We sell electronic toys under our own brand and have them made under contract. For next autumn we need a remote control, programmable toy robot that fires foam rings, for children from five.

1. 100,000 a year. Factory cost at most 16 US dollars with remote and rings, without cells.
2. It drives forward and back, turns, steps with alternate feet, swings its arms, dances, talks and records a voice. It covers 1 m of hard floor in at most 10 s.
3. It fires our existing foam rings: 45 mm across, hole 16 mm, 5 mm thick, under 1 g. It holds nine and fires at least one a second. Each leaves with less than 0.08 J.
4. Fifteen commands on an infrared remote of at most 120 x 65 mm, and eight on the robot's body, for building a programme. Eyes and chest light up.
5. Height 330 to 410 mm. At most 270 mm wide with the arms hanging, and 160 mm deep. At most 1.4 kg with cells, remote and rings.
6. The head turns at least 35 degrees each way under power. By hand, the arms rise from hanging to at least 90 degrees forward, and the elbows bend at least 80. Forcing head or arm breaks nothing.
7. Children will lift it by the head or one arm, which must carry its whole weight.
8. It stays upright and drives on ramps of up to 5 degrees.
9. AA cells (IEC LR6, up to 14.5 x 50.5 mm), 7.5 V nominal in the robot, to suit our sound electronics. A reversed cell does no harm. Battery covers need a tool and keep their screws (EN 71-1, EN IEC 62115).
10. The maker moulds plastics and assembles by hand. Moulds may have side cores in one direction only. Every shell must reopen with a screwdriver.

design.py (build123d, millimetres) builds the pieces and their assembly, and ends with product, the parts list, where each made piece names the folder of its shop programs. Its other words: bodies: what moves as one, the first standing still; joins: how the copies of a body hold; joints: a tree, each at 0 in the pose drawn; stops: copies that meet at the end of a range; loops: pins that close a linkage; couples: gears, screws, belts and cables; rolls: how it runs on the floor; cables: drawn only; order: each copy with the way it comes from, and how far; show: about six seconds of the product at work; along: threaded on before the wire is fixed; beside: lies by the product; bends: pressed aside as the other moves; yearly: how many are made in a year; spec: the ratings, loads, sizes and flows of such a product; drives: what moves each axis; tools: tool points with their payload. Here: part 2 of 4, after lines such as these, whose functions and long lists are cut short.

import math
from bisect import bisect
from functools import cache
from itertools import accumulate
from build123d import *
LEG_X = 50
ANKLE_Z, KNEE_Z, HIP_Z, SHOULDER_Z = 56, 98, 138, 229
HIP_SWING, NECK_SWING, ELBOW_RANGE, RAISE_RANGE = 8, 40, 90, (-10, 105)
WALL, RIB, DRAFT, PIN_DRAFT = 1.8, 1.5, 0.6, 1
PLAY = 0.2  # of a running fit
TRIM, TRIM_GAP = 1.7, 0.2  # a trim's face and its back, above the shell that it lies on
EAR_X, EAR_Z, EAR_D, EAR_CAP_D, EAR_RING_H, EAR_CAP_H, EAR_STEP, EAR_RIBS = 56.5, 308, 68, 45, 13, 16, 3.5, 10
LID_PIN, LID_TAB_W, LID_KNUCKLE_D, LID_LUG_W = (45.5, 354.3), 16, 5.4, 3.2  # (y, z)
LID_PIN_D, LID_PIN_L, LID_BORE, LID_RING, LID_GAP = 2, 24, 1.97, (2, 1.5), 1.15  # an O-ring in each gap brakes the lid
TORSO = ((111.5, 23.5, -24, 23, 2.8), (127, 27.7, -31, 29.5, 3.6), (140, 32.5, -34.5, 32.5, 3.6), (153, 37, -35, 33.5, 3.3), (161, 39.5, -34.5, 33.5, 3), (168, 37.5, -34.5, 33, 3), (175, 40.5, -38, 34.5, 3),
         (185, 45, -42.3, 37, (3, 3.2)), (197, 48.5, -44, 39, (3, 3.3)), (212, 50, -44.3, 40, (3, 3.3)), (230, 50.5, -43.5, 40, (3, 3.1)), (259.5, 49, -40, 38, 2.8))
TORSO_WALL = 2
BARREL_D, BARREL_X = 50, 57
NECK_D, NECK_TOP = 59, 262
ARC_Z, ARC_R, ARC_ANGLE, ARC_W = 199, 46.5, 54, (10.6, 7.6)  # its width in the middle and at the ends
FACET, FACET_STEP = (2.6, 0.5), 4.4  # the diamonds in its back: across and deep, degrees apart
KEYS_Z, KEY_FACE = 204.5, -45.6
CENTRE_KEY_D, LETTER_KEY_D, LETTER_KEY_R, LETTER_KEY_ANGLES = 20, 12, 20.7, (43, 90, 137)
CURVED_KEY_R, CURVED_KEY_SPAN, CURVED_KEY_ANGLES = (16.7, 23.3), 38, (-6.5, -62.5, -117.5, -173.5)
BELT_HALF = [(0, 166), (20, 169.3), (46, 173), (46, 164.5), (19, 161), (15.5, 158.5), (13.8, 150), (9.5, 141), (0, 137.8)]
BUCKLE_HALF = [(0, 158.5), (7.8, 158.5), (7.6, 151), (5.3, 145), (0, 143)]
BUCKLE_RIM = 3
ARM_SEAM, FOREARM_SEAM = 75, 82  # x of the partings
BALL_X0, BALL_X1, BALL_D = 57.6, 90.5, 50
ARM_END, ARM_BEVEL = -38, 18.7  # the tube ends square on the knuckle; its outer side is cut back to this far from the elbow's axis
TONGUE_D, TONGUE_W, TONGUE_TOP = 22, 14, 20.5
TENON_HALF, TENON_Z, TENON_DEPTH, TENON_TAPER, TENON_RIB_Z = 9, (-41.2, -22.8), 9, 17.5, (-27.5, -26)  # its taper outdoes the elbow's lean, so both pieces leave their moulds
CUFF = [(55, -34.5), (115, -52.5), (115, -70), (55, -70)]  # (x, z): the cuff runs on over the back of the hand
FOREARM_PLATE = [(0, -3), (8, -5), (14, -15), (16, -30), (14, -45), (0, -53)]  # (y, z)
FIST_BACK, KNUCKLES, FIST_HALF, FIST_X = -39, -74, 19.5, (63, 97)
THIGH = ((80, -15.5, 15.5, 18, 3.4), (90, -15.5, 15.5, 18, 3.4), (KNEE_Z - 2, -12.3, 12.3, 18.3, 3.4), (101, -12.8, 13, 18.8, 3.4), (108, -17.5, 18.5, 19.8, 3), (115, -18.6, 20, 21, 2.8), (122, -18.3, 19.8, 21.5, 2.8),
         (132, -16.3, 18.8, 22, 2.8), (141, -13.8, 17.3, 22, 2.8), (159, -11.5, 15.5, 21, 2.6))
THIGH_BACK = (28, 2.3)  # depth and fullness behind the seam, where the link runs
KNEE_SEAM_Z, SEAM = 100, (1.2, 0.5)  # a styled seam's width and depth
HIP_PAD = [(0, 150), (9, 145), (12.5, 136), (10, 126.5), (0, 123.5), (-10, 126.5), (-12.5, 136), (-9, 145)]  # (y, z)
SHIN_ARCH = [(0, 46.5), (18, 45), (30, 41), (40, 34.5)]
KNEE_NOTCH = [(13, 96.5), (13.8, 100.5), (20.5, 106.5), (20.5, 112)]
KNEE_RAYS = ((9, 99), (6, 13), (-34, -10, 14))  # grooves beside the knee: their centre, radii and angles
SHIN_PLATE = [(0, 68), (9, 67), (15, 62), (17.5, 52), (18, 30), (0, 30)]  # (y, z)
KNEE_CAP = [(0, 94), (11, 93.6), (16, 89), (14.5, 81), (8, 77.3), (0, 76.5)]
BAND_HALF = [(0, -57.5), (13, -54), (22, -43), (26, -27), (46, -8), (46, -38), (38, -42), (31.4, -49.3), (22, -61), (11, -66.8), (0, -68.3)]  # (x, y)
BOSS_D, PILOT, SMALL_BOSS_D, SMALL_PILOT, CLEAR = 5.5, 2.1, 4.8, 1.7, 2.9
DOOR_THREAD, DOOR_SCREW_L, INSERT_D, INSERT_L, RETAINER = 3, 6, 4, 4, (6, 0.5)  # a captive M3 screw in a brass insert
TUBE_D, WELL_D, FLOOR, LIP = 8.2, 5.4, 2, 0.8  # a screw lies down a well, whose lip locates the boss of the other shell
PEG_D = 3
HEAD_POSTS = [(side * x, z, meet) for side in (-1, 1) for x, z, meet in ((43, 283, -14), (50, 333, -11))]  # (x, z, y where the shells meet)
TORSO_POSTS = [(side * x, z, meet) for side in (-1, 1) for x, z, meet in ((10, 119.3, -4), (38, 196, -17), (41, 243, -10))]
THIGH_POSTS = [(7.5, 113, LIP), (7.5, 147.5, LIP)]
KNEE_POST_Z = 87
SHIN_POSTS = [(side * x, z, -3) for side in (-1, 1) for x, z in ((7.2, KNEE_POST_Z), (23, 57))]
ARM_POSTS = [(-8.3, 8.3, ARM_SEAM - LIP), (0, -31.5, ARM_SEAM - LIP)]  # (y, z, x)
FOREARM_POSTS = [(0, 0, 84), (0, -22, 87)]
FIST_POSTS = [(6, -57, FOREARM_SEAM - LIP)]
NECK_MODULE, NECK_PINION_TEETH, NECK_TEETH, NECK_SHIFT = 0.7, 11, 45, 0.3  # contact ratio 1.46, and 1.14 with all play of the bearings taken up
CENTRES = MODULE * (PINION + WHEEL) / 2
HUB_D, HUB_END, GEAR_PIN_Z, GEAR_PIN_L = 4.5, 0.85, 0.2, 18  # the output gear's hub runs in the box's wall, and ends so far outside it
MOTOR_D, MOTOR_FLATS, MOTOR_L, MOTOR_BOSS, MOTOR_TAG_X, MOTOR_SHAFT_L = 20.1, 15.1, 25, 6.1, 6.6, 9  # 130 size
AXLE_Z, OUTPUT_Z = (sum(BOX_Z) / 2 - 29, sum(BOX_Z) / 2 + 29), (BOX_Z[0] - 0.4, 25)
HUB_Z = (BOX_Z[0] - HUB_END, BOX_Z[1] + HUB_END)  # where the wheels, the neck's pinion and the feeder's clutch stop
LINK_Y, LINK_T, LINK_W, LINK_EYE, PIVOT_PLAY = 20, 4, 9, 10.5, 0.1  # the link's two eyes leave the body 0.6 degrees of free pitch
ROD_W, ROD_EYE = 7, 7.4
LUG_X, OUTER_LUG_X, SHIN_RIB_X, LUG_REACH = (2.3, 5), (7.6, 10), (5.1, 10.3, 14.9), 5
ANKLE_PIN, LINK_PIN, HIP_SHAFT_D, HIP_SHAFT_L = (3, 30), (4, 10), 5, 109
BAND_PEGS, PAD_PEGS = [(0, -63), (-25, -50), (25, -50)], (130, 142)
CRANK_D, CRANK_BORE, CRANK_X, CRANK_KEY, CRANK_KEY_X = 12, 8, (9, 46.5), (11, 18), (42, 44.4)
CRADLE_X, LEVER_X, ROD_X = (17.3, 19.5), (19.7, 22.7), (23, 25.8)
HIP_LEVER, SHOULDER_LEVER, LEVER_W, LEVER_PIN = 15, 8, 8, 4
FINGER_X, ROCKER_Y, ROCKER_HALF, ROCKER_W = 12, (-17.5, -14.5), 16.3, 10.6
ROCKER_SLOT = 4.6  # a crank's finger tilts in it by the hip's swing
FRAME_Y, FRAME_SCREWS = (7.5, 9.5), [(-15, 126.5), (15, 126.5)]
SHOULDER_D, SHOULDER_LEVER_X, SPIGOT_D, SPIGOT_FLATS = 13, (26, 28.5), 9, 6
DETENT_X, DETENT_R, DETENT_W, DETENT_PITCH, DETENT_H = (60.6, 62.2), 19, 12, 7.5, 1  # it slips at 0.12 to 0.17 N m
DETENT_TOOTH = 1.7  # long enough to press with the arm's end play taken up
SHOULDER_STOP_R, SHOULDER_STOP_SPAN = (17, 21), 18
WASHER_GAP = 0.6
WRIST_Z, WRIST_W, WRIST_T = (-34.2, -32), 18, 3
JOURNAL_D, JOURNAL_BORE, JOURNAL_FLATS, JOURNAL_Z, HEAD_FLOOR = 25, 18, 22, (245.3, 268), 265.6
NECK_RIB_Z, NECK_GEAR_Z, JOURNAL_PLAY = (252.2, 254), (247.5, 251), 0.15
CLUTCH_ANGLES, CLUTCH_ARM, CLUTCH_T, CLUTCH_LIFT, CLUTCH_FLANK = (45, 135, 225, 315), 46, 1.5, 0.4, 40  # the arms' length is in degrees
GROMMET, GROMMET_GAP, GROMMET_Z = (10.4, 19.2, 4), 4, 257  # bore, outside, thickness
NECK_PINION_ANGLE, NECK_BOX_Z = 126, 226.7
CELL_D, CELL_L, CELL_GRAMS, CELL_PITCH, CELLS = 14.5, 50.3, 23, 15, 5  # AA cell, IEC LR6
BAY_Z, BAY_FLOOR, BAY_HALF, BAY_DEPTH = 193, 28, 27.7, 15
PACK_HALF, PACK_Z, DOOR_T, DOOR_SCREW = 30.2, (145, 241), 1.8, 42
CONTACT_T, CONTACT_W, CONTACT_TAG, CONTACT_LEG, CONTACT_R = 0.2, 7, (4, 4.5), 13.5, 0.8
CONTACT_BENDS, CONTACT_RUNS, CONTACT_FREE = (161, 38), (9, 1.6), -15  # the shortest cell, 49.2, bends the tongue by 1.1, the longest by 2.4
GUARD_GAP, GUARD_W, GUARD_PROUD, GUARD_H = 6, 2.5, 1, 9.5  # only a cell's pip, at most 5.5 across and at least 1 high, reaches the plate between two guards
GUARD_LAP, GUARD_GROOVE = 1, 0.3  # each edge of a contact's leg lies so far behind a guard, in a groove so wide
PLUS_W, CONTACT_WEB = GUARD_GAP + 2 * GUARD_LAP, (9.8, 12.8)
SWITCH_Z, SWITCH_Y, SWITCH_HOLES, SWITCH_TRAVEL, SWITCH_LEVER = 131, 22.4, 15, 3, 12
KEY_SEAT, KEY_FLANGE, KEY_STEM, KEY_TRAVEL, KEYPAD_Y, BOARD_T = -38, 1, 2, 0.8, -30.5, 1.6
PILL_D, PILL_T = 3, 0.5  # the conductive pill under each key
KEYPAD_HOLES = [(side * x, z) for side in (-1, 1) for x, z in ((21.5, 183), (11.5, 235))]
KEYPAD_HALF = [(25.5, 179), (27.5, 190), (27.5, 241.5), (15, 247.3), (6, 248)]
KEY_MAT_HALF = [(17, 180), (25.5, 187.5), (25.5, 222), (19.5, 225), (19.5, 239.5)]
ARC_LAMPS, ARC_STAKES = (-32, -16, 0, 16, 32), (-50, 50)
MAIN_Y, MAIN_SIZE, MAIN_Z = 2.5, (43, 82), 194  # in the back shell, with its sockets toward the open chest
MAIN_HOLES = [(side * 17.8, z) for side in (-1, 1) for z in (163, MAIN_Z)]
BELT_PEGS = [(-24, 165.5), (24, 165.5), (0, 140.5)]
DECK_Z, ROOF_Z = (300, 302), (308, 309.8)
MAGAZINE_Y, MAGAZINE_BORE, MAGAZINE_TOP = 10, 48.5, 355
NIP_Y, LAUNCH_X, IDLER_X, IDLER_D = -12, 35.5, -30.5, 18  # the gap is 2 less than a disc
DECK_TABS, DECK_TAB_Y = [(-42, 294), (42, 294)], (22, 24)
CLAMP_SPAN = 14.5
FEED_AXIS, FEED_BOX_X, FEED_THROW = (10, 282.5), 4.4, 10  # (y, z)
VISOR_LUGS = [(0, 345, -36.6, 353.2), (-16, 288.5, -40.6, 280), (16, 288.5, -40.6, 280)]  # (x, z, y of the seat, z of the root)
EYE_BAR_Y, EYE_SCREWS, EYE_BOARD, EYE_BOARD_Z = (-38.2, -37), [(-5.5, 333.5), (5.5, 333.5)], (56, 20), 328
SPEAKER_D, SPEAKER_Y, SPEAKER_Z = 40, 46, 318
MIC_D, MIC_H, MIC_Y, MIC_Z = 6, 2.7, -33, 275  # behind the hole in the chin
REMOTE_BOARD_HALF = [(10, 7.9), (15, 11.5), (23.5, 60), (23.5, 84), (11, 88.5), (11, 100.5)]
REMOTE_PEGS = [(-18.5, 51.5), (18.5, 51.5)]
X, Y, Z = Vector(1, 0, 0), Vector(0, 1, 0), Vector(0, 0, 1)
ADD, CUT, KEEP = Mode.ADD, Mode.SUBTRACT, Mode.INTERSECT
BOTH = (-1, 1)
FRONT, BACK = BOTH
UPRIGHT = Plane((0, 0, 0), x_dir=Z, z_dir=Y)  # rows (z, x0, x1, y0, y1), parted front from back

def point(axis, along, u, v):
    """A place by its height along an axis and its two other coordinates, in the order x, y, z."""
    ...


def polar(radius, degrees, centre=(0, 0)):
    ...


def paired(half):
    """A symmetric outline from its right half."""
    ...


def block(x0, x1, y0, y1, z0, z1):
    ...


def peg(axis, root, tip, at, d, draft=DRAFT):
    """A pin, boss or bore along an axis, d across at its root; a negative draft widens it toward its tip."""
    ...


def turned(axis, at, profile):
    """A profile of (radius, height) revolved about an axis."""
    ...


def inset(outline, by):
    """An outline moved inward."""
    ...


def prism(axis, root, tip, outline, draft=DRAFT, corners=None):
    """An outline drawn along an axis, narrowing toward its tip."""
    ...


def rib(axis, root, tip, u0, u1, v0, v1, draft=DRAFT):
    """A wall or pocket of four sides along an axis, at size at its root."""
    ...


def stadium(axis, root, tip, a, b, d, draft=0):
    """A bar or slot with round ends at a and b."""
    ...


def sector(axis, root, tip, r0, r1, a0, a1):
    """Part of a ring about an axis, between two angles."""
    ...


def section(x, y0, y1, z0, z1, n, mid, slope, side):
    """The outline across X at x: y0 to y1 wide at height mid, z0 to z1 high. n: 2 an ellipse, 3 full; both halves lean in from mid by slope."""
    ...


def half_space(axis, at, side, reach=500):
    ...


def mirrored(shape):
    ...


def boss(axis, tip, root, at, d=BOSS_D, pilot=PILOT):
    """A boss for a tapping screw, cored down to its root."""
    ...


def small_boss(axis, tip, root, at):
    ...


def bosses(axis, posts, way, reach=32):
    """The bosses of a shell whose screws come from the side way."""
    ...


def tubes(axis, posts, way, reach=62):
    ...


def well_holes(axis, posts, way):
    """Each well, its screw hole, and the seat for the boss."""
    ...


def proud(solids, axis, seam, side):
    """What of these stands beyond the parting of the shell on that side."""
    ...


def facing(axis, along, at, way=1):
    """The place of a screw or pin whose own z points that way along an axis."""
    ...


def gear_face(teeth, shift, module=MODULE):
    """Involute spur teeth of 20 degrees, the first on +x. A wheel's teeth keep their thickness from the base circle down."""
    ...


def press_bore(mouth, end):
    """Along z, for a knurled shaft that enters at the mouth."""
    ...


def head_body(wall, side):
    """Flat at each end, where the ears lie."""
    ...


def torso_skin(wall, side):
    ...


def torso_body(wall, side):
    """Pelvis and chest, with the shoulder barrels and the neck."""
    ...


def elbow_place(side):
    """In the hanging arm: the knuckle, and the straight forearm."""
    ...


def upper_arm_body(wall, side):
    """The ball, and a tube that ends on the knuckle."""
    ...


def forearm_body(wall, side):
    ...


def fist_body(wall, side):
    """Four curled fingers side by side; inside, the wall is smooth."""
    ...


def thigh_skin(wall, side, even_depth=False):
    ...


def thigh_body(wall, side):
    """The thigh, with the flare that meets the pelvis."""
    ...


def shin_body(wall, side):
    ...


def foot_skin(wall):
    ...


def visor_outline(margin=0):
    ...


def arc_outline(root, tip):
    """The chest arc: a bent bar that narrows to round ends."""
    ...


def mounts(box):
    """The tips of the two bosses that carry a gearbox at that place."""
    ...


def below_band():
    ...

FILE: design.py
def make_instep_band():
    with BuildPart() as band:
        add(foot_skin(-TRIM))
        add(prism(Z, 5, 45, paired(BAND_HALF), corners=[3, 4, 5, 15, 16, 17]), mode=KEEP)
        add([foot_skin(-TRIM_GAP), below_band()], mode=CUT)
        add([peg(Z, 21.2, 45, at, PEG_D - 0.25, -PIN_DRAFT) & foot_skin(-1) for at in BAND_PEGS])
    return band.part


# ---------------------------------------------------------------- legs
def shin_notches(side, grow=0):
    """The opening for the thigh, and the arch over the instep."""
    return [prism(Y, 0, side * 40, inset(outline, -grow), -1) for outline in (paired(KNEE_NOTCH), paired([*SHIN_ARCH, (40, 25)]))]


def knee_bulkhead(side):
    """It grips the thigh's tenon all round, so that the knee can't slide on the posts."""
    z, x0, x1, front, fullness = THIGH[0]
    tenon = Face(UPRIGHT * section(z, x0 - 0.05, x1 + 0.05, -front - 0.05, THIGH_BACK[0] + 0.05, (THIGH_BACK[1], fullness), 0, math.tan(math.radians(2)), 0))
    return rib(Y, 0, side * 35, -30, 30, KNEE_POST_Z - RIB / 2, KNEE_POST_Z + RIB / 2, -0.55) - Solid.extrude(tenon, Z * (KNEE_Z - z))


def shin_half(side):
    posts = bosses(Y, SHIN_POSTS, 1) if side == FRONT else tubes(Y, SHIN_POSTS, 1)
    ribs = [rib(Y, side * 35, 0, way * x, way * (x + 2.2), ANKLE_Z - 4.2, ANKLE_Z + 6) for way in BOTH for x in SHIN_RIB_X[:3 if side == FRONT else 2]]  # the third pair keeps the ankle pin in
    (cx, cz), radii, angles = KNEE_RAYS
    rays = [stadium(Y, -28, -5, *(polar(r, 90 - way * (90 - a), (way * cx, cz)) for r in radii), SEAM[0] + 0.2, DRAFT) for a in angles for way in BOTH]
    with BuildPart() as shin:
        add(shin_body(0, side))
        add(shin_body(-1.2, side) & prism(X, -45, 45, [(side * y, z) for y, z in SHIN_PLATE], 0, [0, 4, 5]))
        if side == FRONT:
            add(shin_body(-1.2, side) & prism(Y, -12, -32, paired(KNEE_CAP), corners=[]))
            add([ray - shin_body(SEAM[1], side) for ray in rays], mode=CUT)
        add(shin_body(WALL, side) - [*posts, *ribs, knee_bulkhead(side)], mode=CUT)
        add(shin_notches(side), mode=CUT)
        add(peg(X, -SHIN_RIB_X[2], SHIN_RIB_X[2], (0, ANKLE_Z), ANKLE_PIN[0] + PIVOT_PLAY, 0), mode=CUT)
        if side == BACK:
            add(proud(posts, Y, 0, side))
            add(well_holes(Y, SHIN_POSTS, 1), mode=CUT)
    return shin.part


def make_shin_front():
    return shin_half(FRONT)


def make_shin_back():
    return shin_half(BACK)


def thigh_notches(side, grow=0):
    """Seats for the hip crank and the hip pad, and behind them the slot for the hip shaft."""
    (deep, high), (x0, x1) = (size / 2 + 0.05 + grow for size in CRANK_KEY), (x - LEG_X for x in CRANK_KEY_X)
    notches = [peg(X, -24, x0 - 1, (0, HIP_Z), CRANK_D + 0.1 + 2 * grow, 0), rib(Y, 0, side * deep, x0 - 0.8, x1 + 0.8, HIP_Z - high - 0.06, HIP_Z + high + 0.06), *(peg(X, 13.5, 24, (0, z), PEG_D + 0.1 + 2 * grow, 0) for z in PAD_PEGS)]
    sweep = HIP_SHAFT_D / 2 + LINK_Y * math.sin(math.radians(HIP_SWING)) + 0.5 + grow
    return notches + [rib(Y, 0, LINK_Y + HIP_SHAFT_D / 2 + 0.7 + grow, -24, x1 + 1, HIP_Z - sweep, HIP_Z + sweep)] * (side == BACK)


def knee_holes(side, grow=0):
    """The shin's upper posts pass through the thigh's tenon."""
    return [peg(Y, 0, side * 30, at, (BOSS_D if side == FRONT else TUBE_D) + 1.5 * PLAY + 2 * grow, -DRAFT if side == FRONT else -PIN_DRAFT) for *at, _ in SHIN_POSTS if at[1] > THIGH[0][0]]


def thigh_half(side):
    posts = bosses(Y, THIGH_POSTS, 1) if side == FRONT else tubes(Y, THIGH_POSTS, 1)
    ribs = [rib(Y, side * THIGH_BACK[0], 0, CRANK_KEY_X[0] - LEG_X, CRANK_KEY_X[1] - LEG_X, HIP_Z - 13, THIGH[-1][0])]
    if side == BACK:
        ribs += [rib(Y, THIGH_BACK[0], LINK_Y - 3, HIP_SHAFT_L / 2 - LEG_X + 0.3, HIP_SHAFT_L / 2 - LEG_X + 2, HIP_Z - 5, HIP_Z + 3.5)]  # keeps the hip shaft in
    with BuildPart() as thigh:
        add(thigh_body(0, side))
        if side == FRONT:
            add(rib(Y, -24, -8, -11, 11, KNEE_SEAM_Z - SEAM[0] / 2 - 0.1, KNEE_SEAM_Z + SEAM[0] / 2 + 0.1) - thigh_skin(SEAM[1], side), mode=CUT)
        add(thigh_body(WALL, side) - [*posts, *ribs], mode=CUT)
        add([*thigh_notches(side), *knee_holes(side)], mode=CUT)
        if side == FRONT:
            add(proud(posts, Y, 0, side))
        else:
            add(well_holes(Y, THIGH_POSTS, 1), mode=CUT)
    return thigh.part


def make_left_thigh_front():
    return thigh_half(FRONT)


def make_left_thigh_back():
    return thigh_half(BACK)


def make_right_thigh_front():
    return mirrored(thigh_half(FRONT))


def make_right_thigh_back():
    return mirrored(thigh_half(BACK))


def hip_pad(side):
    """Half a pad: it ends at the thigh's seam, so that the thigh can open."""
    with BuildPart() as pad:
        add(thigh_skin(-2.4, 0, True))
        add(prism(X, 8, 30, HIP_PAD, corners=[]), mode=KEEP)
        add(thigh_skin(-TRIM_GAP - 0.1, 0, True), mode=CUT)
        add([peg(X, 14.5, 25, (0, z), PEG_D, 0) & thigh_skin(-1.2, 0, True) for z in PAD_PEGS])
        add(half_space(Y, side * TRIM_GAP / 2, side), mode=KEEP)
    return pad.part


def make_hip_pad_a():
    """For the left thigh's front and the right one's back."""
    return hip_pad(FRONT)


def make_hip_pad_b():
    """For the left thigh's back and the right one's front."""
    return hip_pad(BACK)


def flat_link(length, width, thickness, eye, *holes):
    with BuildPart() as link:
        with BuildSketch() as outline:
            with Locations((length / 2, 0)):
                Rectangle(length, width)
            with Locations((0, 0), (length, 0)):
                Circle(eye / 2)
        extrude(outline.sketch, thickness, taper=DRAFT if thickness > 3 else 0)
        add([peg(Z, 0, thickness, (x, 0), d, 0) for x, d in zip((0, length), holes)], mode=CUT)
    return link.part


def make_leg_link():
    return flat_link(HIP_Z - ANKLE_Z, LINK_W, LINK_T, LINK_EYE, LINK_PIN[0] + PIVOT_PLAY, HIP_SHAFT_D + PIVOT_PLAY)


# ---------------------------------------------------------------- hips and the rods to the arms
def crank_bore():
    return peg(X, CRANK_X[1] + 1, CRANK_X[0] - 1, (0, 0), CRANK_BORE + 0.4)


def make_hip_crank():
    """Hollow, for the foot's leads; the thigh grips its oblong key. Its lever works the arm rod, its finger the rocker."""
    r, collar, (k0, k1) = CRANK_D / 2, CRANK_D / 2 + 1, CRANK_KEY_X
    with BuildPart() as crank:
        add(turned(X, (0, 0), [(0, CRANK_X[0]), (r - 0.4, CRANK_X[0]), (r, CRANK_X[0] + 0.4), (r, k0 - 1.9), (collar, k0 - 1.6), (collar, k0 + 0.15), (0, k0 + 0.15)]))
        add([rib(Z, 0, up * CRANK_KEY[1] / 2, k0, k1, -CRANK_KEY[0] / 2, CRANK_KEY[0] / 2) for up in BOTH])
        add(peg(X, k1 - 0.15, CRANK_X[1], (0, 0), 2 * collar, 0))
        add(peg(X, *LEVER_X, (0, 0), CRANK_D + 3, 0))
        add(stadium(X, *LEVER_X, (0, 0), (-HIP_LEVER, 0), LEVER_W))
        add(peg(X, LEVER_X[1], ROD_X[1] + 0.5, (-HIP_LEVER, 0), LEVER_PIN, 0))
        add(peg(Y, 0, ROCKER_Y[0] - 2, (FINGER_X, 0), LEVER_PIN, 0))
        add([rib(Z, 0, up * r, FINGER_X - 1.2, FINGER_X + 1.2, ROCKER_Y[1] + 1, 0) & prism(X, 0, 20, [(0, 0), (0, up * r), (ROCKER_Y[1], up * 1.9), (ROCKER_Y[1], 0)], 0) for up in BOTH])  # the finger's web
        add(crank_bore(), mode=CUT)
    return crank.part


def make_hip_frame():
    y0, y1 = FRAME_Y
    with BuildPart() as frame:
        add(prism(Y, y1, y0, paired([(10, HIP_Z - 13), (15, HIP_Z - 15.2), (CRADLE_X[1], HIP_Z - 13.5), (CRADLE_X[1], HIP_Z + 9)]), 0))
        for side in BOTH:
            cheek = side * CRADLE_X[0], side * CRADLE_X[1], HIP_Z - 8.8, HIP_Z + 8.8
            add([rib(Y, y0, 0.1, *cheek), rib(Y, y1, LINK_Y + 3, *cheek)])
        add(peg(Y, ROCKER_Y[1] + WASHER_GAP, y0, (0, HIP_Z), TUBE_D + 1, -DRAFT))
        add(peg(Y, ROCKER_Y[1] + WASHER_GAP, ROCKER_Y[0] - 0.02, (0, HIP_Z), BOSS_D))
        add(peg(Y, ROCKER_Y[1] + 3.5, y1, (0, HIP_Z), WELL_D, -DRAFT), mode=CUT)
        add(peg(Y, ROCKER_Y[0] - 1, y0, (0, HIP_Z), PILOT, 0), mode=CUT)
        add([peg(X, -30, 30, (0, HIP_Z), CRANK_D + PLAY, 0) & half_space(X, side * 10, side) for side in BOTH], mode=CUT)
        add(stadium(X, -30, 30, (LINK_Y, HIP_Z), (LINK_Y + 9, HIP_Z), HIP_SHAFT_D), mode=CUT)
        add([peg(Y, y0, y1, at, CLEAR, 0) for at in FRAME_SCREWS], mode=CUT)
    return frame.part


def make_rocker():
    with BuildPart() as rocker:
        with BuildSketch():
            RectangleRounded(2 * ROCKER_HALF, ROCKER_W, 1)
            Circle(BOSS_D / 2 + 3.25)
            Circle(BOSS_D / 2 + PLAY / 2, mode=CUT)
            with Locations([(side * (FINGER_X + 4), 0) for side in BOTH]):
                SlotOverall(14, ROCKER_SLOT, mode=CUT)
        extrude(amount=ROCKER_Y[1] - ROCKER_Y[0])
    return rocker.part


def make_arm_rod():
    return flat_link(math.hypot(HIP_LEVER + SHOULDER_LEVER, SHOULDER_Z - HIP_Z), ROD_W, ROD_X[1] - ROD_X[0], ROD_EYE, LEVER_PIN + PLAY, LEVER_PIN + PLAY)


def make_shoulder_shaft():
    (x0, x1), collar, seat = SHOULDER_LEVER_X, BALL_X0 - 0.05, BALL_X0 + WALL + 0.1
    with BuildPart() as shaft:
        add([peg(X, x0, x1, (0, 0), SHOULDER_D + 5, 0), stadium(X, x0, x1, (0, 0), (SHOULDER_LEVER, 0), LEVER_W)])
        add(peg(X, x0, ROD_X[0] - 0.8, (SHOULDER_LEVER, 0), LEVER_PIN, 0))
        add(peg(X, x1, collar, (0, 0), SHOULDER_D + 0.3))
        add(peg(X, collar, DETENT_X[0], (0, 0), SPIGOT_D, 0))
        add(peg(X, seat, DETENT_X[1] - PLAY, (0, 0), SPIGOT_D, 0) & block(seat, DETENT_X[1], -9, 9, -SPIGOT_FLATS / 2, SPIGOT_FLATS / 2))  # it ends short, so that the screw clamps the detent
        add(peg(X, x0, collar - 2, (0, 0), SHOULDER_D - 3.6), mode=CUT)
        add(peg(X, x0, DETENT_X[1], (0, 0), PILOT, 0), mode=CUT)
    return shaft.part


def make_shoulder_detent():
    """A spring arm, keyed to the shoulder shaft; its tooth rides over the ridges in the upper arm."""
    x0, x1 = DETENT_X
    with BuildPart() as detent:
        with BuildSketch(Plane.YZ.offset(x0)):
            Circle(SPIGOT_D / 2 + 2)
            Rectangle(DETENT_W, DETENT_R + 1.5, align=(Align.CENTER, Align.MAX))
        extrude(amount=x1 - x0)
        add(peg(X, x0, x1, (0, 0), SPIGOT_D + 0.1, 0) & block(x0, x1, -9, 9, -SPIGOT_FLATS / 2 - 0.05, SPIGOT_FLATS / 2 + 0.05), mode=CUT)
        tip = x0 - DETENT_TOOTH  # as moulded; the ridges bend it back by 0.9, and by 1.5 as it slips
        add(prism(Z, -DETENT_R - 1.5, -DETENT_R + 1, [(x0, -1.3), (tip, -0.15), (tip, 0.15), (x0, 1.3)], 0))
    return detent.part


# ---------------------------------------------------------------- arms: the left one is drawn, the right one mirrored
INNER, OUTER = BOTH


def stop_slot(grow=0):
    """The torso's lug runs in it, so that an arm which is forced to its end doesn't load the rods."""
    (r0, r1), (back, up), more = SHOULDER_STOP_R, RAISE_RANGE, math.degrees((0.03 + grow) / DETENT_R)
    return sector(X, BALL_X0 - 1, BALL_X0 + WALL + 0.1, r0 - 0.3 - grow, r1 + 0.3 + grow, 90 - SHOULDER_STOP_SPAN + back - more, 90 + up + more)


def tenon(wall, back=0):
    """The knuckle's tapered tenon, or what lies a wall inside it. The upper arm's lower screw draws it into its seats in the end wall and a rib."""
    (z0, z1), less = TENON_Z, wall / math.cos(math.radians(TENON_TAPER)) - back * math.tan(math.radians(TENON_TAPER))
    return rib(X, ARM_SEAM - back, ARM_SEAM + TENON_DEPTH - wall, less - TENON_HALF, TENON_HALF - less, z0 + less + 0.75 * wall, z1 - less, TENON_TAPER)


def tenon_rib(side):
    return rib(X, ARM_SEAM, ARM_SEAM + side * 16, -15, 15, *TENON_RIB_Z, -0.55)


def upper_arm_inner():
    wall, posts = BALL_X0 + WALL, tubes(X, ARM_POSTS, -1, 20)
    ridge = prism(Z, -DETENT_R - 2, -DETENT_R + 2, [(wall - 0.2, -1.86), (wall + DETENT_H, -0.15), (wall + DETENT_H, 0.15), (wall - 0.2, 1.86)], 0)
    ridges = [ridge.rotate(Axis.X, DETENT_PITCH * (k + 0.5)) for k in range(-4, 17)]
    web = rib(X, ARM_SEAM, BALL_X0, -2.8, 2.8, ARM_END + 1, ARM_POSTS[1][1] - WELL_D / 2, -0.55)  # from the lower post to the end wall
    with BuildPart() as arm:
        add(upper_arm_body(0, INNER))
        add(upper_arm_body(WALL, INNER) - [*posts, *ridges, tenon_rib(INNER), web, peg(X, wall - 0.2, DETENT_X[0] - PLAY, (0, 0), SPIGOT_D + 3.6, 0)], mode=CUT)
        add(well_holes(X, ARM_POSTS, -1), mode=CUT)
        add([peg(X, BALL_X0 - 1, DETENT_X[0], (0, 0), SPIGOT_D + PLAY, 0), stop_slot()], mode=CUT)
    return arm.part


def tongue(wall):
    """It enters the forearm and carries the elbow."""
    x0, x1 = ARM_SEAM - wall / 8, ARM_SEAM + TONGUE_W - wall
    return stadium(X, x0, x1, (0, 0), (0, 2 * TONGUE_TOP), TONGUE_D - 2 * wall, DRAFT) & rib(X, x0, x1, -20, 20, -20, TONGUE_TOP - wall, DRAFT if wall else -DRAFT) & elbow_place(1).inverse() * half_space(Z, ARM_END - PLAY - wall, -1)


def elbow_knuckle():
    face, arm, top = ARM_SEAM + TONGUE_W, elbow_place(1).inverse(), ARM_SEAM + TENON_DEPTH
    with BuildPart() as knuckle:
        add([tongue(0), arm * tenon(0)])
        add([tongue(WALL) - peg(X, ARM_SEAM - 1, face, (0, 0), TUBE_D + 3.6, -DRAFT), arm * tenon(WALL, 0.2)], mode=CUT)
        add([peg(X, face - WALL, ARM_SEAM - 1, (0, 0), TUBE_D + 0.25, -DRAFT), peg(X, face - 3, face + 1, (0, 0), BOSS_D + 0.4, 0)], mode=CUT)
        add(arm * peg(X, top - WALL - 0.1, top + 0.1, ARM_POSTS[1][:2], BOSS_D + PLAY, -TENON_TAPER), mode=CUT)  # the upper arm's boss passes it
    return knuckle.part


def upper_arm_outer():
    posts = bosses(X, ARM_POSTS, -1, 20)
    with BuildPart() as arm:
        add(upper_arm_body(0, OUTER))
        add(upper_arm_body(WALL, OUTER) - [*posts, tenon_rib(OUTER)], mode=CUT)
        add(tenon(-0.02, 0.5) - posts[1], mode=CUT)
        add(proud(posts, X, ARM_SEAM, OUTER))
    return arm.part


def elbow_slot(side, grow=0):
    """Its two edges are the elbow's stops."""
    edge = TONGUE_D / 2 + grow
    reach = ARM_SEAM - 0.3 - grow if side == INNER else ARM_SEAM + TONGUE_W + WASHER_GAP + grow
    return prism(X, FOREARM_SEAM, reach, [(edge, 0), (edge, 25), (-25, 25), (-25, -edge), (0, -edge)])


def wrist_notch(side):
    return block(FOREARM_SEAM, FOREARM_SEAM + side * (WRIST_T + 0.05), -WRIST_W / 2 - 0.05, WRIST_W / 2 + 0.05, WRIST_Z[0] - 1, WRIST_Z[1] + 1)


def cuff(grow=0):
    return prism(Y, -30, 30, inset(CUFF, -grow), 0)


def forearm_half(side):
    posts = tubes(X, FOREARM_POSTS, -1, 30) if side == INNER else bosses(X, FOREARM_POSTS, -1, 30)
    cheek = ARM_SEAM if side == INNER else ARM_SEAM + TONGUE_W + WASHER_GAP
    thrust = peg(X, cheek, cheek + side * 20, (0, 0), 13, -DRAFT) - peg(X, cheek, cheek + side * 20, (0, 0), 10 if side == OUTER else 7, DRAFT)
    bulkhead = rib(X, FOREARM_SEAM, FOREARM_SEAM + side * 30, -25, 25, *WRIST_Z, -0.55)
    with BuildPart() as forearm:
        add(forearm_body(0, side))
        if side == OUTER:
            add(forearm_body(-0.9, side) & prism(X, FOREARM_SEAM + 5, 112, paired(FOREARM_PLATE), corners=[]))
        add(forearm_body(WALL, side) - [*posts, thrust, bulkhead], mode=CUT)
        add([elbow_slot(side) - posts[0] - thrust, wrist_notch(side), cuff()], mode=CUT)
        if side == INNER:
            add(proud(posts, X, FOREARM_SEAM, side))
            add(well_holes(X, FOREARM_POSTS, -1), mode=CUT)
    return forearm.part


def fist_half(side):
    posts = tubes(X, FIST_POSTS, -1, 25) if side == INNER else bosses(X, FIST_POSTS, -1, 20)
    neck, (z0, z1) = WRIST_W / 2, WRIST_Z
    webs = [rib(X, FOREARM_SEAM, FOREARM_SEAM + side * 25, way * (neck - 3), way * (neck - 2), FIST_BACK - 10.5, FIST_BACK, -0.55) for way in BOTH]  # they back the wrist
    with BuildPart() as fist:
        add(fist_body(0, side))
        add(prism(X, FOREARM_SEAM, FOREARM_SEAM + side * WRIST_T, paired([(neck, FIST_BACK - 4), (neck, z0 - 3), (neck + 4, z0 - 3), (neck + 4, z0 - 0.1), (neck, z0 - 0.1), (neck, z1 + 0.1), (neck + 4, z1 + 0.1), (neck + 4, z1 + 3)]), 0))
        add(fist_body(RIB, side) - [*posts, *webs], mode=CUT)
        if side == INNER:
            add(well_holes(X, FIST_POSTS, -1), mode=CUT)
        else:
            add(proud(posts, X, FOREARM_SEAM, side))
    return fist.part


def make_left_upper_arm_inner():
    return upper_arm_inner()


def make_right_upper_arm_inner():
    return mirrored(upper_arm_inner())


def make_left_upper_arm_outer():
    return upper_arm_outer()


def make_right_upper_arm_outer():
    return mirrored(upper_arm_outer())


def make_left_elbow_knuckle():
    return elbow_knuckle()


def make_right_elbow_knuckle():
    return mirrored(elbow_knuckle())


def make_left_forearm_inner():
    return forearm_half(INNER)


def make_right_forearm_inner():
    return mirrored(forearm_half(INNER))


def make_left_forearm_outer():
    return forearm_half(OUTER)


def make_right_forearm_outer():
    return mirrored(forearm_half(OUTER))


def make_left_fist_palm():
    return fist_half(INNER)


def make_right_fist_palm():
    return mirrored(fist_half(INNER))


def make_left_fist_back():
    return fist_half(OUTER)


def make_right_fist_back():
    return mirrored(fist_half(OUTER))


# ---------------------------------------------------------------- battery bays: drawn for cells that lie along x, and open toward +y
def cell_rows(cells):
    """(the end at which its pip lies, z) of each cell."""
    return [((-1) ** k, CELL_PITCH * (k - (cells - 1) / 2)) for k in range(cells)]


def guard_pair(end, z, width):
    """Two grooved ribs, which hold a contact's leg of that width against the bay's end."""
    gap, edge = width / 2 - GUARD_LAP, width / 2 + PLAY
    groove = rib(Y, -1, GUARD_H + 1, end * (BAY_HALF - GUARD_GROOVE), end * (BAY_HALF + 2), z - edge, z + edge, -DRAFT)
    return [rib(Y, -0.5, GUARD_H, end * (BAY_HALF - GUARD_PROUD), end * (BAY_HALF + 1), z + side * gap, z + side * (gap + GUARD_W)) - groove for side in BOTH]


def bay(cells, grow=0):
    """The pocket for AA cells, with low ribs between them, and guards that hold the contacts and keep a reversed cell off the plus plate."""
    half = cells * CELL_PITCH / 2 + 0.1 + grow
    pocket = rib(Y, -grow, BAY_DEPTH + 1, -BAY_HALF - grow, BAY_HALF + grow, -half, half, -DRAFT)
    ribs = [block(-18, 18, -1, 2.9, z - 0.6, z + 0.6) for z in (CELL_PITCH * (k - cells / 2) for k in range(1, cells))]
    guards = [guard for end, z in cell_rows(cells) for guard in (*guard_pair(end, z, PLUS_W), *guard_pair(-end, z, CONTACT_W))]
    return pocket if grow else pocket - [*ribs, *guards]


def bay_walls(cells):
    half = cells * CELL_PITCH / 2 + 0.1 + RIB
    return rib(Y, -RIB, BAY_DEPTH + 1, -BAY_HALF - RIB, BAY_HALF + RIB, -half, half, -DRAFT)


CONTACT_LEGS = {"End": (0, None), "Plus": (None, 0), "Bridge": (-CELL_PITCH / 2, CELL_PITCH / 2), "Return": (CELL_PITCH / 2, -CELL_PITCH / 2)}  # where each contact has its spring and its plate

def contact_seats(cells):
    """(end, z) of each kind of contact; the bridges, and the returns that mirror them, put the cells in series."""
    rows = cell_rows(cells)
    links = [(end, z + CELL_PITCH / 2) for end, z in rows[:-1]]
    return {"End": [(-1, rows[0][1])], "Plus": rows[-1:], "Bridge": links[::2], "Return": links[1::2]}


def contact_slots(cells):
    return [block(end * BAY_HALF, end * (BAY_HALF - 1.1), -RIB - 1, 1, z - CONTACT_TAG[0] / 2 - PLAY / 2, z + CONTACT_TAG[0] / 2 + PLAY / 2) for _, z in cell_rows(cells) for end in BOTH]


def contact_place(end, z):
    return Plane((end * BAY_HALF, 0, z), x_dir=Y, z_dir=-end * X).location


def cell_places(cells):
    return [facing(X, end * (BAY_HALF - CONTACT_T - CELL_L), (CELL_D / 2 - 0.1, z), end) for end, z in cell_rows(cells)]


def contact(kind, fitted=True):
    """A strip with a long tongue that folds back toward a cell's base, a flat plate for a pip, or both. Its tags go through the bay's floor, and are then bent over behind it."""
    t, radius, (width, reach), (spring, plate) = CONTACT_T, CONTACT_R + CONTACT_T / 2, CONTACT_TAG, CONTACT_LEGS[kind]
    legs = {y: wide for y, wide in ((spring, CONTACT_W), (plate, PLUS_W)) if y is not None}
    with BuildPart() as strip:
        with BuildSketch():
            for y, wide in legs.items():
                with Locations((0, y)):
                    Rectangle(CONTACT_WEB[1], wide, align=(Align.MIN, Align.CENTER))
            if len(legs) > 1:
                with Locations((sum(CONTACT_WEB) / 2, 0)):
                    Rectangle(CONTACT_WEB[1] - CONTACT_WEB[0], CELL_PITCH)
        extrude(amount=t)
        for y in legs:
            with BuildSketch(Plane.XZ.offset(-y)):
                with BuildLine():
                    run = Line((1, t / 2), (CONTACT_R - RIB if fitted else -reach, t / 2))
                    if fitted:
                        bend = JernArc(run @ 1, run % 1, radius, -90)
                        Line(bend @ 1, bend @ 1 + (bend % 1) * (reach + CONTACT_R - RIB - bend.length))
                trace(line_width=t)
            extrude(amount=width / 2, both=True)
        if spring is not None:
            with BuildSketch(Plane.XZ.offset(-spring)):
                with BuildLine():
                    run = Line((CONTACT_LEG - 2, t / 2), (CONTACT_LEG, t / 2))
                    for angle, length in zip(CONTACT_BENDS, CONTACT_RUNS):
                        bend = JernArc(run @ 1, run % 1, radius, angle)
                        run = Line(bend @ 1, bend @ 1 + (bend % 1) * length)
                trace(line_width=t)
            extrude(amount=CONTACT_W / 2, both=True)
    return strip.part


def make_end_contact():
    return contact("End")


def make_plus_contact():
    return contact("Plus")


def make_bridge_contact():
    return contact("Bridge")


def make_return_contact():
    return contact("Return")


def door(width, height, screw, lip):
    """It lies on the pack, located by a lip that enters the bay."""
    with BuildPart() as plate:
        with BuildSketch():
            RectangleRounded(width, height, 4)
        extrude(amount=DOOR_T)
        chamfer(plate.edges().group_by(Axis.Z)[-1], 0.6)
        with BuildSketch(), Locations(lip[0]):
            Rectangle(*lip[1])
        extrude(amount=-1)
        with Locations((0, screw), (0, -screw)):
            Cylinder(DOOR_THREAD / 2 + PLAY, 10, mode=CUT)
    return plate.part


def make_battery_door():
    return door(2 * PACK_HALF - 1, PACK_Z[1] - PACK_Z[0] - 1, DOOR_SCREW, ([(0, side * (CELLS * CELL_PITCH / 2 - 0.6)) for side in BOTH], (40, 1.2)))


# ---------------------------------------------------------------- torso
BAY = Pos(0, BAY_FLOOR, BAY_Z)
NECK_PINION = polar(NECK_MODULE * (NECK_PINION_TEETH + NECK_TEETH) / 2, NECK_PINION_ANGLE)
NECK_BOX = Pos(NECK_PINION[0] + 2 * CENTRES, NECK_PINION[1], NECK_BOX_Z) * Rot(0, 0, 180)
DOOR_SCREWS = [(0, BAY_Z + side * DOOR_SCREW) for side in BOTH]
SWITCH_SCREWS = [(side * SWITCH_HOLES / 2, SWITCH_Z) for side in BOTH]
KEY_CENTRE = (0, KEYS_Z)
KEY_SPOTS = [KEY_CENTRE, *(polar(LETTER_KEY_R, a, KEY_CENTRE) for a in LETTER_KEY_ANGLES), *(polar(sum(CURVED_KEY_R) / 2, a, KEY_CENTRE) for a in CURVED_KEY_ANGLES)]
MAT_SPOTS = [(x, z - KEYS_Z) for x, z in KEY_SPOTS]
STAKES = [polar(ARC_R, 90 + a, (0, ARC_Z)) for a in ARC_STAKES]
STAKE_SEAT = -32


def torso_seats(side, grow=0):
    """Half-round bearings of neck, shoulders and hips."""
    seats = [peg(Z, NECK_RIB_Z[0] - 1, NECK_TOP + 1, (0, 0), JOURNAL_D + JOURNAL_PLAY + 2 * grow, 0)]
    for way in BOTH:
        seats += [peg(X, way * (BARREL_X + 1), way * (SHOULDER_LEVER_X[1] - 1), (0, SHOULDER_Z), SHOULDER_D + 2 * grow - 0.05, -DRAFT), peg(X, way * 15, way * 38, (0, HIP_Z), CRANK_D + PLAY + 2 * grow, 0)]
        if side == BACK:
            seats += [stadium(X, way * 21, way * 38, (0, HIP_Z), (LINK_Y, HIP_Z), HIP_SHAFT_D + 2 * grow)]  # the hip shaft lies in it without play
    return seats


def neck_rib(side):
    return rib(Y, 0, side * 36, -22, 22, *NECK_RIB_Z, -0.55)


def shoulder_channel(way):
    """Its end is the bearing behind the shoulder shaft's flange; its two sides take a pull on the arm from there to the barrel's end."""
    x, half = SHOULDER_LEVER_X[1] + 0.3, SHOULDER_D / 2 + 2.5
    return rib(Y, 0, -46, way * x, way * (BARREL_X + 2), SHOULDER_Z - half, SHOULDER_Z + half, -0.55) - rib(Y, 0, -46, way * (x + RIB), way * (BARREL_X + 4), SHOULDER_Z - half + 1.2, SHOULDER_Z + half - 1.2, 0.55)


def key_outline(kind, margin):
    """The face of the centre key, of a letter key, or of a curved key that lies on +x of the cluster's centre."""
    with BuildSketch() as face:
        if kind == "curved":
            r0, r1, half = CURVED_KEY_R[0] - margin, CURVED_KEY_R[1] + margin, CURVED_KEY_SPAN / 2 + math.degrees(margin / CURVED_KEY_R[1])
            Circle(r1)
            Circle(r0, mode=CUT)
            Polygon((0, 0), polar(2 * r1, -half), polar(2 * r1, half), align=None, mode=KEEP)
            fillet(face.vertices(), max(1.4 + margin, 0.8))
        else:
            Circle({"centre": CENTRE_KEY_D, "letter": LETTER_KEY_D}[kind] / 2 + margin)
    return face.sketch


def key_places():
    """Each key's kind and place: its z points out of the chest, from the seat of its flange."""
    def on(spot, angle):
        return Plane(point(Y, KEY_SEAT, *spot), x_dir=X, z_dir=-Y).location * Rot(0, 0, angle)

    return [("centre", on(KEY_CENTRE, 0)), *(("letter", on(spot, 0)) for spot in KEY_SPOTS[1:4]), *(("curved", on(KEY_CENTRE, a)) for a in CURVED_KEY_ANGLES)]


def key_prisms(margin, start, taper):
    with BuildPart() as prisms:
        for kind, place in key_places():
            extrude(place * Pos(0, 0, start) * key_outline(kind, margin), 9 - start, taper=taper)
    return prisms.solids()


def make_torso_front():
    posts = bosses(Y, TORSO_POSTS, 1)
    inside = [*posts, neck_rib(FRONT), *key_prisms(PLAY + 1.2, 0, -0.8)]  # a collar guides each key
    inside += [small_boss(Y, KEYPAD_Y, -48, at) for at in KEYPAD_HOLES]
    inside += [peg(Y, STAKE_SEAT, -45, at, PEG_D + 3.4, -DRAFT) for at in STAKES]
    stop = HIP_LEVER * math.sin(math.radians(HIP_SWING)) + LEVER_W / 2
    for way in BOTH:
        inside += [rib(Y, 0, -36, way * (CRADLE_X[0] + 0.3), way * (CRADLE_X[1] - 0.3), HIP_Z - 8.8, HIP_Z + 8.8, -0.55)]
        inside += [rib(Y, 6 - HIP_LEVER, -36, way * (CRADLE_X[1] - 1), way * (LEVER_X[1] - 0.3), HIP_Z + up * (stop + 0.07), HIP_Z + up * (stop + 2.4), -0.55) for up in BOTH]  # hip stops
        inside += [rib(Y, 2 - HIP_LEVER, -36, way * (ROD_X[1] + 0.8), way * 33, HIP_Z - 0.7, HIP_Z + 0.7, -0.55)]  # keeps the rod on its lower pin; the neck's gearbox keeps it on the upper
    with BuildPart() as shell:
        add(torso_body(0, FRONT))
        add(torso_body(TORSO_WALL, FRONT) - inside, mode=CUT)
        add([shoulder_channel(way) & torso_body(TORSO_WALL / 2, FRONT) for way in BOTH])
        add([*torso_seats(FRONT), *key_prisms(PLAY + 0.1, -1, 0.8)], mode=CUT)
        add([peg(Y, -25, -48, at, PEG_D + 0.1, 0) for at in (*STAKES, *BELT_PEGS)], mode=CUT)
        add([peg(Y, -30, -48, polar(ARC_R, 90 + a, (0, ARC_Z)), 4.5, 0) for a in ARC_LAMPS], mode=CUT)
    return shell.part


def door_pilots(face, spots, grow=0):
    """For an insert, and the washer that keeps the screw in the door."""
    return [peg(Y, face + 1, face - depth - grow, at, d + 2 * grow, 0) for at in spots for d, depth in ((INSERT_D, INSERT_L + 2), (RETAINER[0] + 2 * PLAY, RETAINER[1]))]


def make_torso_back():
    posts, face = tubes(Y, TORSO_POSTS, 1), BAY_FLOOR + BAY_DEPTH
    inside = [*posts, neck_rib(BACK), BAY * bay_walls(CELLS), *(boss(Y, FRAME_Y[1], 36, at) for at in FRAME_SCREWS), *(small_boss(Y, SWITCH_Y, 36, at) for at in SWITCH_SCREWS)]
    inside += [boss(Y, tip.Y, BAY_FLOOR - RIB if tip.Z < BAY_Z + 35 else face, (tip.X, tip.Z)) for tip in mounts(NECK_BOX)]
    inside += [boss(Y, MAIN_Y, BAY_FLOOR - RIB, at) for at in MAIN_HOLES]
    inside += [rib(Y, face - 7.5, face, -INSERT_D, INSERT_D, z - 4.6, z + 4.6, -DRAFT) for _, z in DOOR_SCREWS]
    inside += [rib(Y, 0.5, 20, x - 2.6, x + 2.6, TORSO[0][0], z - 3, -DRAFT) for x, z, _ in TORSO_POSTS if z < HIP_Z]
    for way in BOTH:
        inside += [rib(Y, 0, 45, way * 34, way * 35.5, SHOULDER_Z - 9, SHOULDER_Z + 8, -0.55), rib(Y, 0, 36, way * (ROD_X[0] + 0.2), way * (ROD_X[0] + 1.8), HIP_Z - 8.5, HIP_Z + 8.5, -0.55)]
        inside += [rib(Y, 9, 32, way * 14, way * 15.5, NECK_RIB_Z[1] - 0.5, NECK_TOP - 1, -0.55)]  # neck stops
    (r0, r1), axis = SHOULDER_STOP_R, (0, SHOULDER_Z)
    lug = [polar(r0, 90, axis), polar(r0 + 1, 90 - SHOULDER_STOP_SPAN, axis), polar(r1, 90 - SHOULDER_STOP_SPAN, axis), polar(r1, 90, axis)]
    with BuildPart() as shell:
        add(torso_body(0, BACK))
        add(torso_body(TORSO_WALL, BACK) - inside, mode=CUT)
        add(proud(posts, Y, 0, BACK))
        add([prism(X, way * (BARREL_X - 1), way * (BALL_X0 + WALL), lug, 0) for way in BOTH])  # shoulder stops
        add([*torso_seats(BACK), *well_holes(Y, TORSO_POSTS, 1), *door_pilots(face, DOOR_SCREWS)], mode=CUT)
        add([BAY * cut for cut in (bay(CELLS), *contact_slots(CELLS))], mode=CUT)
        add(block(-1.5 - SWITCH_TRAVEL / 2, 1.5 + SWITCH_TRAVEL / 2, SWITCH_Y, 40, SWITCH_Z - 2, SWITCH_Z + 2), mode=CUT)
    return shell.part


def chest_arc(staked):
    """A lens: the diamonds in its back spread the light of five LEDs."""
    (across, deep), spots = FACET, [(row, 90 + FACET_STEP * (k + row % 2 / 2)) for row in (-1, 0, 1) for k in range(-10, 11 - row % 2)]
    facets = [prism(Y, -25, -50, [polar(across / 2, angle + 90 * n, polar(ARC_R + 0.85 * row * across, angle, (0, ARC_Z))) for n in range(4)], 0) for row, angle in spots if not row or abs(angle - 90) < 34]
    with BuildPart() as arc:
        add(torso_skin(-TRIM - 0.4, FRONT))
        add(arc_outline(-25, -50), mode=KEEP)
        add(torso_skin(-TRIM_GAP, FRONT), mode=CUT)
        add(Compound(facets) & torso_skin(-TRIM_GAP - deep, FRONT), mode=CUT)
        for at in STAKES:
            add(peg(Y, STAKE_SEAT + (0 if staked else 3.3), -45, at, PEG_D - (0.25 if staked else 0.36), -PIN_DRAFT) & torso_skin(-1, FRONT))
            if staked:
                add(peg(Y, STAKE_SEAT, STAKE_SEAT + 1.2, at, PEG_D + 1.5, 0))
    return arc.part


def make_chest_arc():
    return chest_arc(True)


def make_belt():
    with BuildPart() as belt:
        add(torso_skin(-TRIM, FRONT))
        add(prism(Y, -1, -45, inset(paired(BELT_HALF), -0.3), corners=[0, 2, 3, 4, 12, 13, 14]), mode=KEEP)
        add(torso_skin(-TRIM - 0.7, FRONT) & prism(Y, -20, -45, inset(paired(BUCKLE_HALF), -BUCKLE_RIM), corners=[1, 7]))
        add([torso_skin(-TRIM_GAP, FRONT), prism(Y, -45, -20, paired(BUCKLE_HALF), corners=[1, 7])], mode=CUT)
        add([peg(Y, -28.5, -45, at, PEG_D, 0) & torso_skin(-1, FRONT) for at in BELT_PEGS])
    return belt.part


def key(kind):
    height, stem = KEY_SEAT - KEY_FACE, (sum(CURVED_KEY_R) / 2 if kind == "curved" else 0, 0)
    with BuildPart() as cap:
        extrude(key_outline(kind, 0), height, taper=0.8)
        fillet(cap.edges().group_by(Axis.Z)[-1], 0.7)
        extrude(key_outline(kind, 0.9), -KEY_FLANGE)
        extrude(Pos(0, 0, -KEY_FLANGE) * key_outline(kind, -1.1), height + KEY_FLANGE - RIB, taper=0.8, mode=CUT)
        add(peg(Z, height - RIB, -KEY_FLANGE - KEY_STEM, stem, 2.2))
    return cap.part


def make_centre_key():
    return key("centre")


def make_letter_key():
    return key("letter")


def make_curved_key():
    return key("curved")


def dome(at, wall):
    """The key mat's spring under one key, or the room inside it."""
    top = KEYPAD_Y - KEY_SEAT - KEY_FLANGE - KEY_STEM + 0.2
    if wall:
        return turned(Z, at, [(0, -1), (3.3, -1), (3.3, 0.8), (1.9, 2.4), (1.6, 2.4), (PILL_D / 2, KEY_TRAVEL + PILL_T), (0, KEY_TRAVEL + PILL_T)])
    return turned(Z, at, [(0, 0), (4, 0), (4, 1), (2.2, 3), (2.1, top), (0, top)])


def pill_places(spots):
    """In a key mat, which is moulded onto them."""
    return [Pos(*at, KEY_TRAVEL + PILL_T) for at in spots]


def make_key_mat():
    with BuildPart() as mat:
        with BuildSketch():
            Polygon(*paired([(x, z - KEYS_Z) for x, z in KEY_MAT_HALF]), align=None)
            with Locations(BOARDS["keypad"][1]):
                Circle(SMALL_BOSS_D / 2 + 0.08, mode=CUT)
        extrude(amount=1)
        add([dome(at, 0) for at in MAT_SPOTS])
        add([dome(at, 1) for at in MAT_SPOTS], mode=CUT)
    return mat.part


def board(outline, holes, hole_d):
    with BuildPart() as bare:
        with BuildSketch():
            Polygon(*outline, align=None)
            with Locations(holes):
                Circle(hole_d / 2, mode=CUT)
        extrude(amount=BOARD_T)
    return bare.part


def oblong(width, height):
    return paired([(width / 2, -height / 2), (width / 2, height / 2)])


BOARDS = {  # outline, screw holes, their size
    "main": (oblong(*MAIN_SIZE), [(x, z - MAIN_Z) for x, z in MAIN_HOLES], CLEAR),
    "keypad": (paired([(x, z - KEYS_Z) for x, z in KEYPAD_HALF]), [(x, z - KEYS_Z) for x, z in KEYPAD_HOLES], 2.4),
    "eye": (oblong(*EYE_BOARD), [(x, z - EYE_BOARD_Z) for x, z in EYE_SCREWS], CLEAR),
    "remote": (paired(REMOTE_BOARD_HALF), REMOTE_PEGS, 2.2),
}


def make_main_board():
    return board(*BOARDS["main"])


def make_keypad_board():
    return board(*BOARDS["keypad"])


def journal_bore():
    return peg(Z, JOURNAL_Z[1] + 1, JOURNAL_Z[0] - 1, (0, 0), JOURNAL_BORE + 0.5)


def clutch_teeth(z0, z1, lift):
    """The neck gear's teeth, or the journal's grooves for them."""
    tip = JOURNAL_FLATS / 2 - lift
    half = 1 / math.tan(math.radians(CLUTCH_FLANK))
    return [prism(Z, z0, z1, [(tip, 0), (tip + 1, -half), (tip + 1, half)], 0).rotate(Axis.Z, angle) for angle in CLUTCH_ANGLES]


def make_neck_journal():
    """Hollow, for the head's leads. The neck gear snaps over its two fingers, and drives it by four grooves."""
    r, spigot, (z0, z1), rest, (g0, g1) = JOURNAL_D / 2, JOURNAL_FLATS / 2, JOURNAL_Z, NECK_RIB_Z[1] + 0.05, NECK_GEAR_Z
    roof = NECK_TOP - TORSO_WALL - PLAY
    with BuildPart() as journal:
        add(turned(Z, (0, 0), [(0, z0), (spigot - 0.4, z0 + 0.5), (spigot, z0 + 1), (spigot, g1 + 0.1), (r, g1 + 0.3), (r, rest), (r + 2.5, rest + 0.2), (r + 2.5, rest + 1.6), (r, rest + 1.8), (r, roof - 1.8), (r + 2.5, roof - 1.6), (r + 2.5, roof - 0.2),
                               (r, roof), (r, HEAD_FLOOR + 0.05), (r + 3, HEAD_FLOOR + 0.3), (r + 3, z1 - 0.4), (0, z1 + 0.4)]))
        add([rib(Y, 0, way * 16, side * spigot, side * 20, NECK_TOP + 0.4, HEAD_FLOOR + 0.05, -PIN_DRAFT) for side in BOTH for way in BOTH], mode=CUT)
        add(rib(Y, r - 1, 19, -2, 2, rest + 1, roof - 1))  # stop lug
        for side in BOTH:
            add(prism(X, -2, 2, [(side * (spigot - 0.6), z0 + 0.7), (side * (spigot + 0.6), g0 - 0.5), (side * (spigot + 0.6), g0 - 0.05), (side * (spigot - 0.6), g0 - 0.05)], 0))
            add([rib(Y, side * 16, side * 6, way * 2.5, way * 3.9, z0 - 1, rest - 0.3) for way in BOTH], mode=CUT)
        add([journal_bore(), *clutch_teeth(z0 - 1, g1 + 0.05, CLUTCH_LIFT + 0.05)], mode=CUT)
    return journal.part


def make_cable_grommet():
    """Foam, cut open to go round the head's leads and squeezed into the journal: it keeps them off the journal's edges."""
    with BuildPart() as grommet:
        with BuildSketch():
            Circle(GROMMET[1] / 2)
            Circle(GROMMET[0] / 2, mode=CUT)
            Rectangle(GROMMET[1], GROMMET_GAP, align=(Align.MAX, Align.CENTER), mode=CUT)
        extrude(amount=GROMMET[2])
    return grommet.part


def make_neck_pinion():
    """Its hub points down, and stops on the output gear's."""
    height, length = OUTPUT_Z[1] + NECK_BOX_Z - NECK_GEAR_Z[0], OUTPUT_Z[1] - HUB_Z[1]
    with BuildPart() as pinion:
        extrude(gear_face(NECK_PINION_TEETH, NECK_SHIFT, NECK_MODULE), height)
        add(peg(Z, height, length, (0, 0), HUB_D + 1))
        add(press_bore(length, 0), mode=CUT)
    return pinion.part


def make_neck_gear():
    """Four spring arms make it a slip clutch: they lift out of the journal's grooves when the head is forced or meets its stop."""
    bore, height = JOURNAL_FLATS / 2 + PLAY / 4, NECK_GEAR_Z[1] - NECK_GEAR_Z[0]
    back = bore + CLUTCH_T
    with BuildPart() as gear:
        extrude(gear_face(NECK_TEETH, -NECK_SHIFT, NECK_MODULE), height)
        Cylinder(bore, 20, mode=CUT)
        for angle in CLUTCH_ANGLES:
            add([sector(Z, 0, height, back, back + 1, angle - CLUTCH_ARM, angle + 13), sector(Z, 0, height, bore - 1, back + 0.5, angle + 7, angle + 13)], mode=CUT)
        add(clutch_teeth(0, height, CLUTCH_LIFT))
    return gear.part


# ---------------------------------------------------------------- head
FEED_BOX = Plane((FEED_BOX_X, FEED_AXIS[0] - 2 * CENTRES, FEED_AXIS[1]), x_dir=Y, z_dir=-X).location
MAGAZINE_AT, LAUNCH_AT, IDLER_AT = (0, MAGAZINE_Y), (LAUNCH_X, NIP_Y), (IDLER_X, NIP_Y)
CLAMP_SCREWS = [(LAUNCH_X, NIP_Y + side * CLAMP_SPAN) for side in BOTH]
MOTOR_TOP = ROOF_Z[1] + MOTOR_L


def head_notches(side, grow=0):
    """The seats of neck and ears, and the magazine's mouth."""
    r = MAGAZINE_BORE / 2 + grow
    neck = peg(Z, 258, HEAD_FLOOR + 1, (0, 0), JOURNAL_D + 0.1 + 2 * grow, 0) & rib(Y, -side, side * 20, -JOURNAL_FLATS / 2 - 0.12 - grow, JOURNAL_FLATS / 2 + 0.12 + grow, 255, 270)
    mouth = peg(Z, 354, 372, MAGAZINE_AT, 2 * r, 0)
    if side == BACK:
        mouth += prism(Z, 354, 372, paired([(r + 0.2, -1), (r, MAGAZINE_Y)]), 0)
    return [neck, mouth, *(peg(X, way * 52, way * 60, (0, EAR_Z), BOSS_D + PLAY + 2 * grow, 0) for way in BOTH)]


def head_floor(side):
    return rib(Y, 0, side * 17, -17, 17, 260, HEAD_FLOOR, -0.55)


def lug(x, z, root, back, front, less=0):
    """A ledge behind the visor's opening, which the visor's boss is screwed to."""
    return rib(Y, back, front, x - 4.5 + less, x + 4.5 - less, root, z + math.copysign(4.2 - less, z - root))


def visor_window(grow=0):
    return visor_outline(0.12 + grow) - [lug(x, z, root - math.copysign(5, z - root), -19, seat + grow, grow) for x, z, seat, root in VISOR_LUGS]


def make_head_front():
    mic = (0, MIC_Z)
    socket = peg(Y, MIC_Y + MIC_H, -45, mic, MIC_D + 2.6, -DRAFT) - [peg(Y, MIC_Y + MIC_H, MIC_Y, mic, MIC_D + 0.1, 0), peg(Y, MIC_Y, -45, mic, MIC_D - 1.6)]
    inside = [*bosses(Y, HEAD_POSTS, 1), head_floor(FRONT), socket, *(lug(x, z, root, -55, seat + WALL, -0.3) for x, z, seat, root in VISOR_LUGS)]
    inside += [rib(Y, meet - 1, -40, math.copysign(abs(x) + 2, x), math.copysign(EAR_X, x), z - 1, z + 1, -DRAFT) for x, z, meet in HEAD_POSTS if z > EAR_Z]
    with BuildPart() as shell:
        add(head_body(0, FRONT))
        add(head_body(WALL, FRONT) - inside, mode=CUT)
        add([*head_notches(FRONT), visor_window(), peg(Y, MIC_Y, -50, mic, 1.6, 0)], mode=CUT)
        add([peg(Y, seat - 1, seat + 3, (x, z), 2.4, 0) for x, z, seat, _ in VISOR_LUGS], mode=CUT)
    return shell.part


def lid_pin_hole(d):
    return peg(X, -LID_PIN_L / 2 - 1, LID_PIN_L / 2 + 1, LID_PIN, d, 0)


def make_head_back():
    posts, speaker = tubes(Y, HEAD_POSTS, 1, 70), (0, SPEAKER_Z)
    seat = peg(Y, SPEAKER_Y - 2.5, 55, speaker, SPEAKER_D + 2.8, -DRAFT) - [peg(Y, SPEAKER_Y - 3, SPEAKER_Y, speaker, SPEAKER_D + PLAY, 0), peg(Y, SPEAKER_Y, 55, speaker, SPEAKER_D - 3)]
    webs = [rib(Y, 0.5, 40, math.copysign(abs(x) + 3.2, x), math.copysign(EAR_X, x), z - 2.4, z + 2.4, -DRAFT) for x, z, _ in HEAD_POSTS if z > EAR_Z]
    (y, z), cheek = LID_PIN, LID_TAB_W / 2 + LID_GAP - 0.1  # the draft gives the rest of the gap
    with BuildPart() as shell:
        add(head_body(0, BACK))
        outline = stadium(X, -20, 20, (30, z - 0.1), (y, z - 0.1), 6.2) + prism(X, -20, 20, [(30, z), (y + 3.09, z), (y + 3.3, z - 14), (30, z - 14)], 0)
        add([rib(Y, 36, y + 4, side * cheek, side * (cheek + LID_LUG_W), z - 13, z + 3.1) & outline for side in BOTH])  # the lid's hinge
        add(head_body(WALL, BACK) - [*posts, *webs, head_floor(BACK), seat, *(boss(Y, DECK_TAB_Y[1], 50, at) for at in DECK_TABS)], mode=CUT)
        add(proud(posts, Y, 0, BACK))
        add([*head_notches(BACK), *well_holes(Y, HEAD_POSTS, 1), lid_pin_hole(LID_PIN_D + PLAY)], mode=CUT)
        add([peg(Y, SPEAKER_Y + 1, 56, polar(5 * ring, 360 * k / count, speaker), 3, 0) for ring, count in enumerate((1, 6, 12, 18)) for k in range(count)], mode=CUT)
    return shell.part
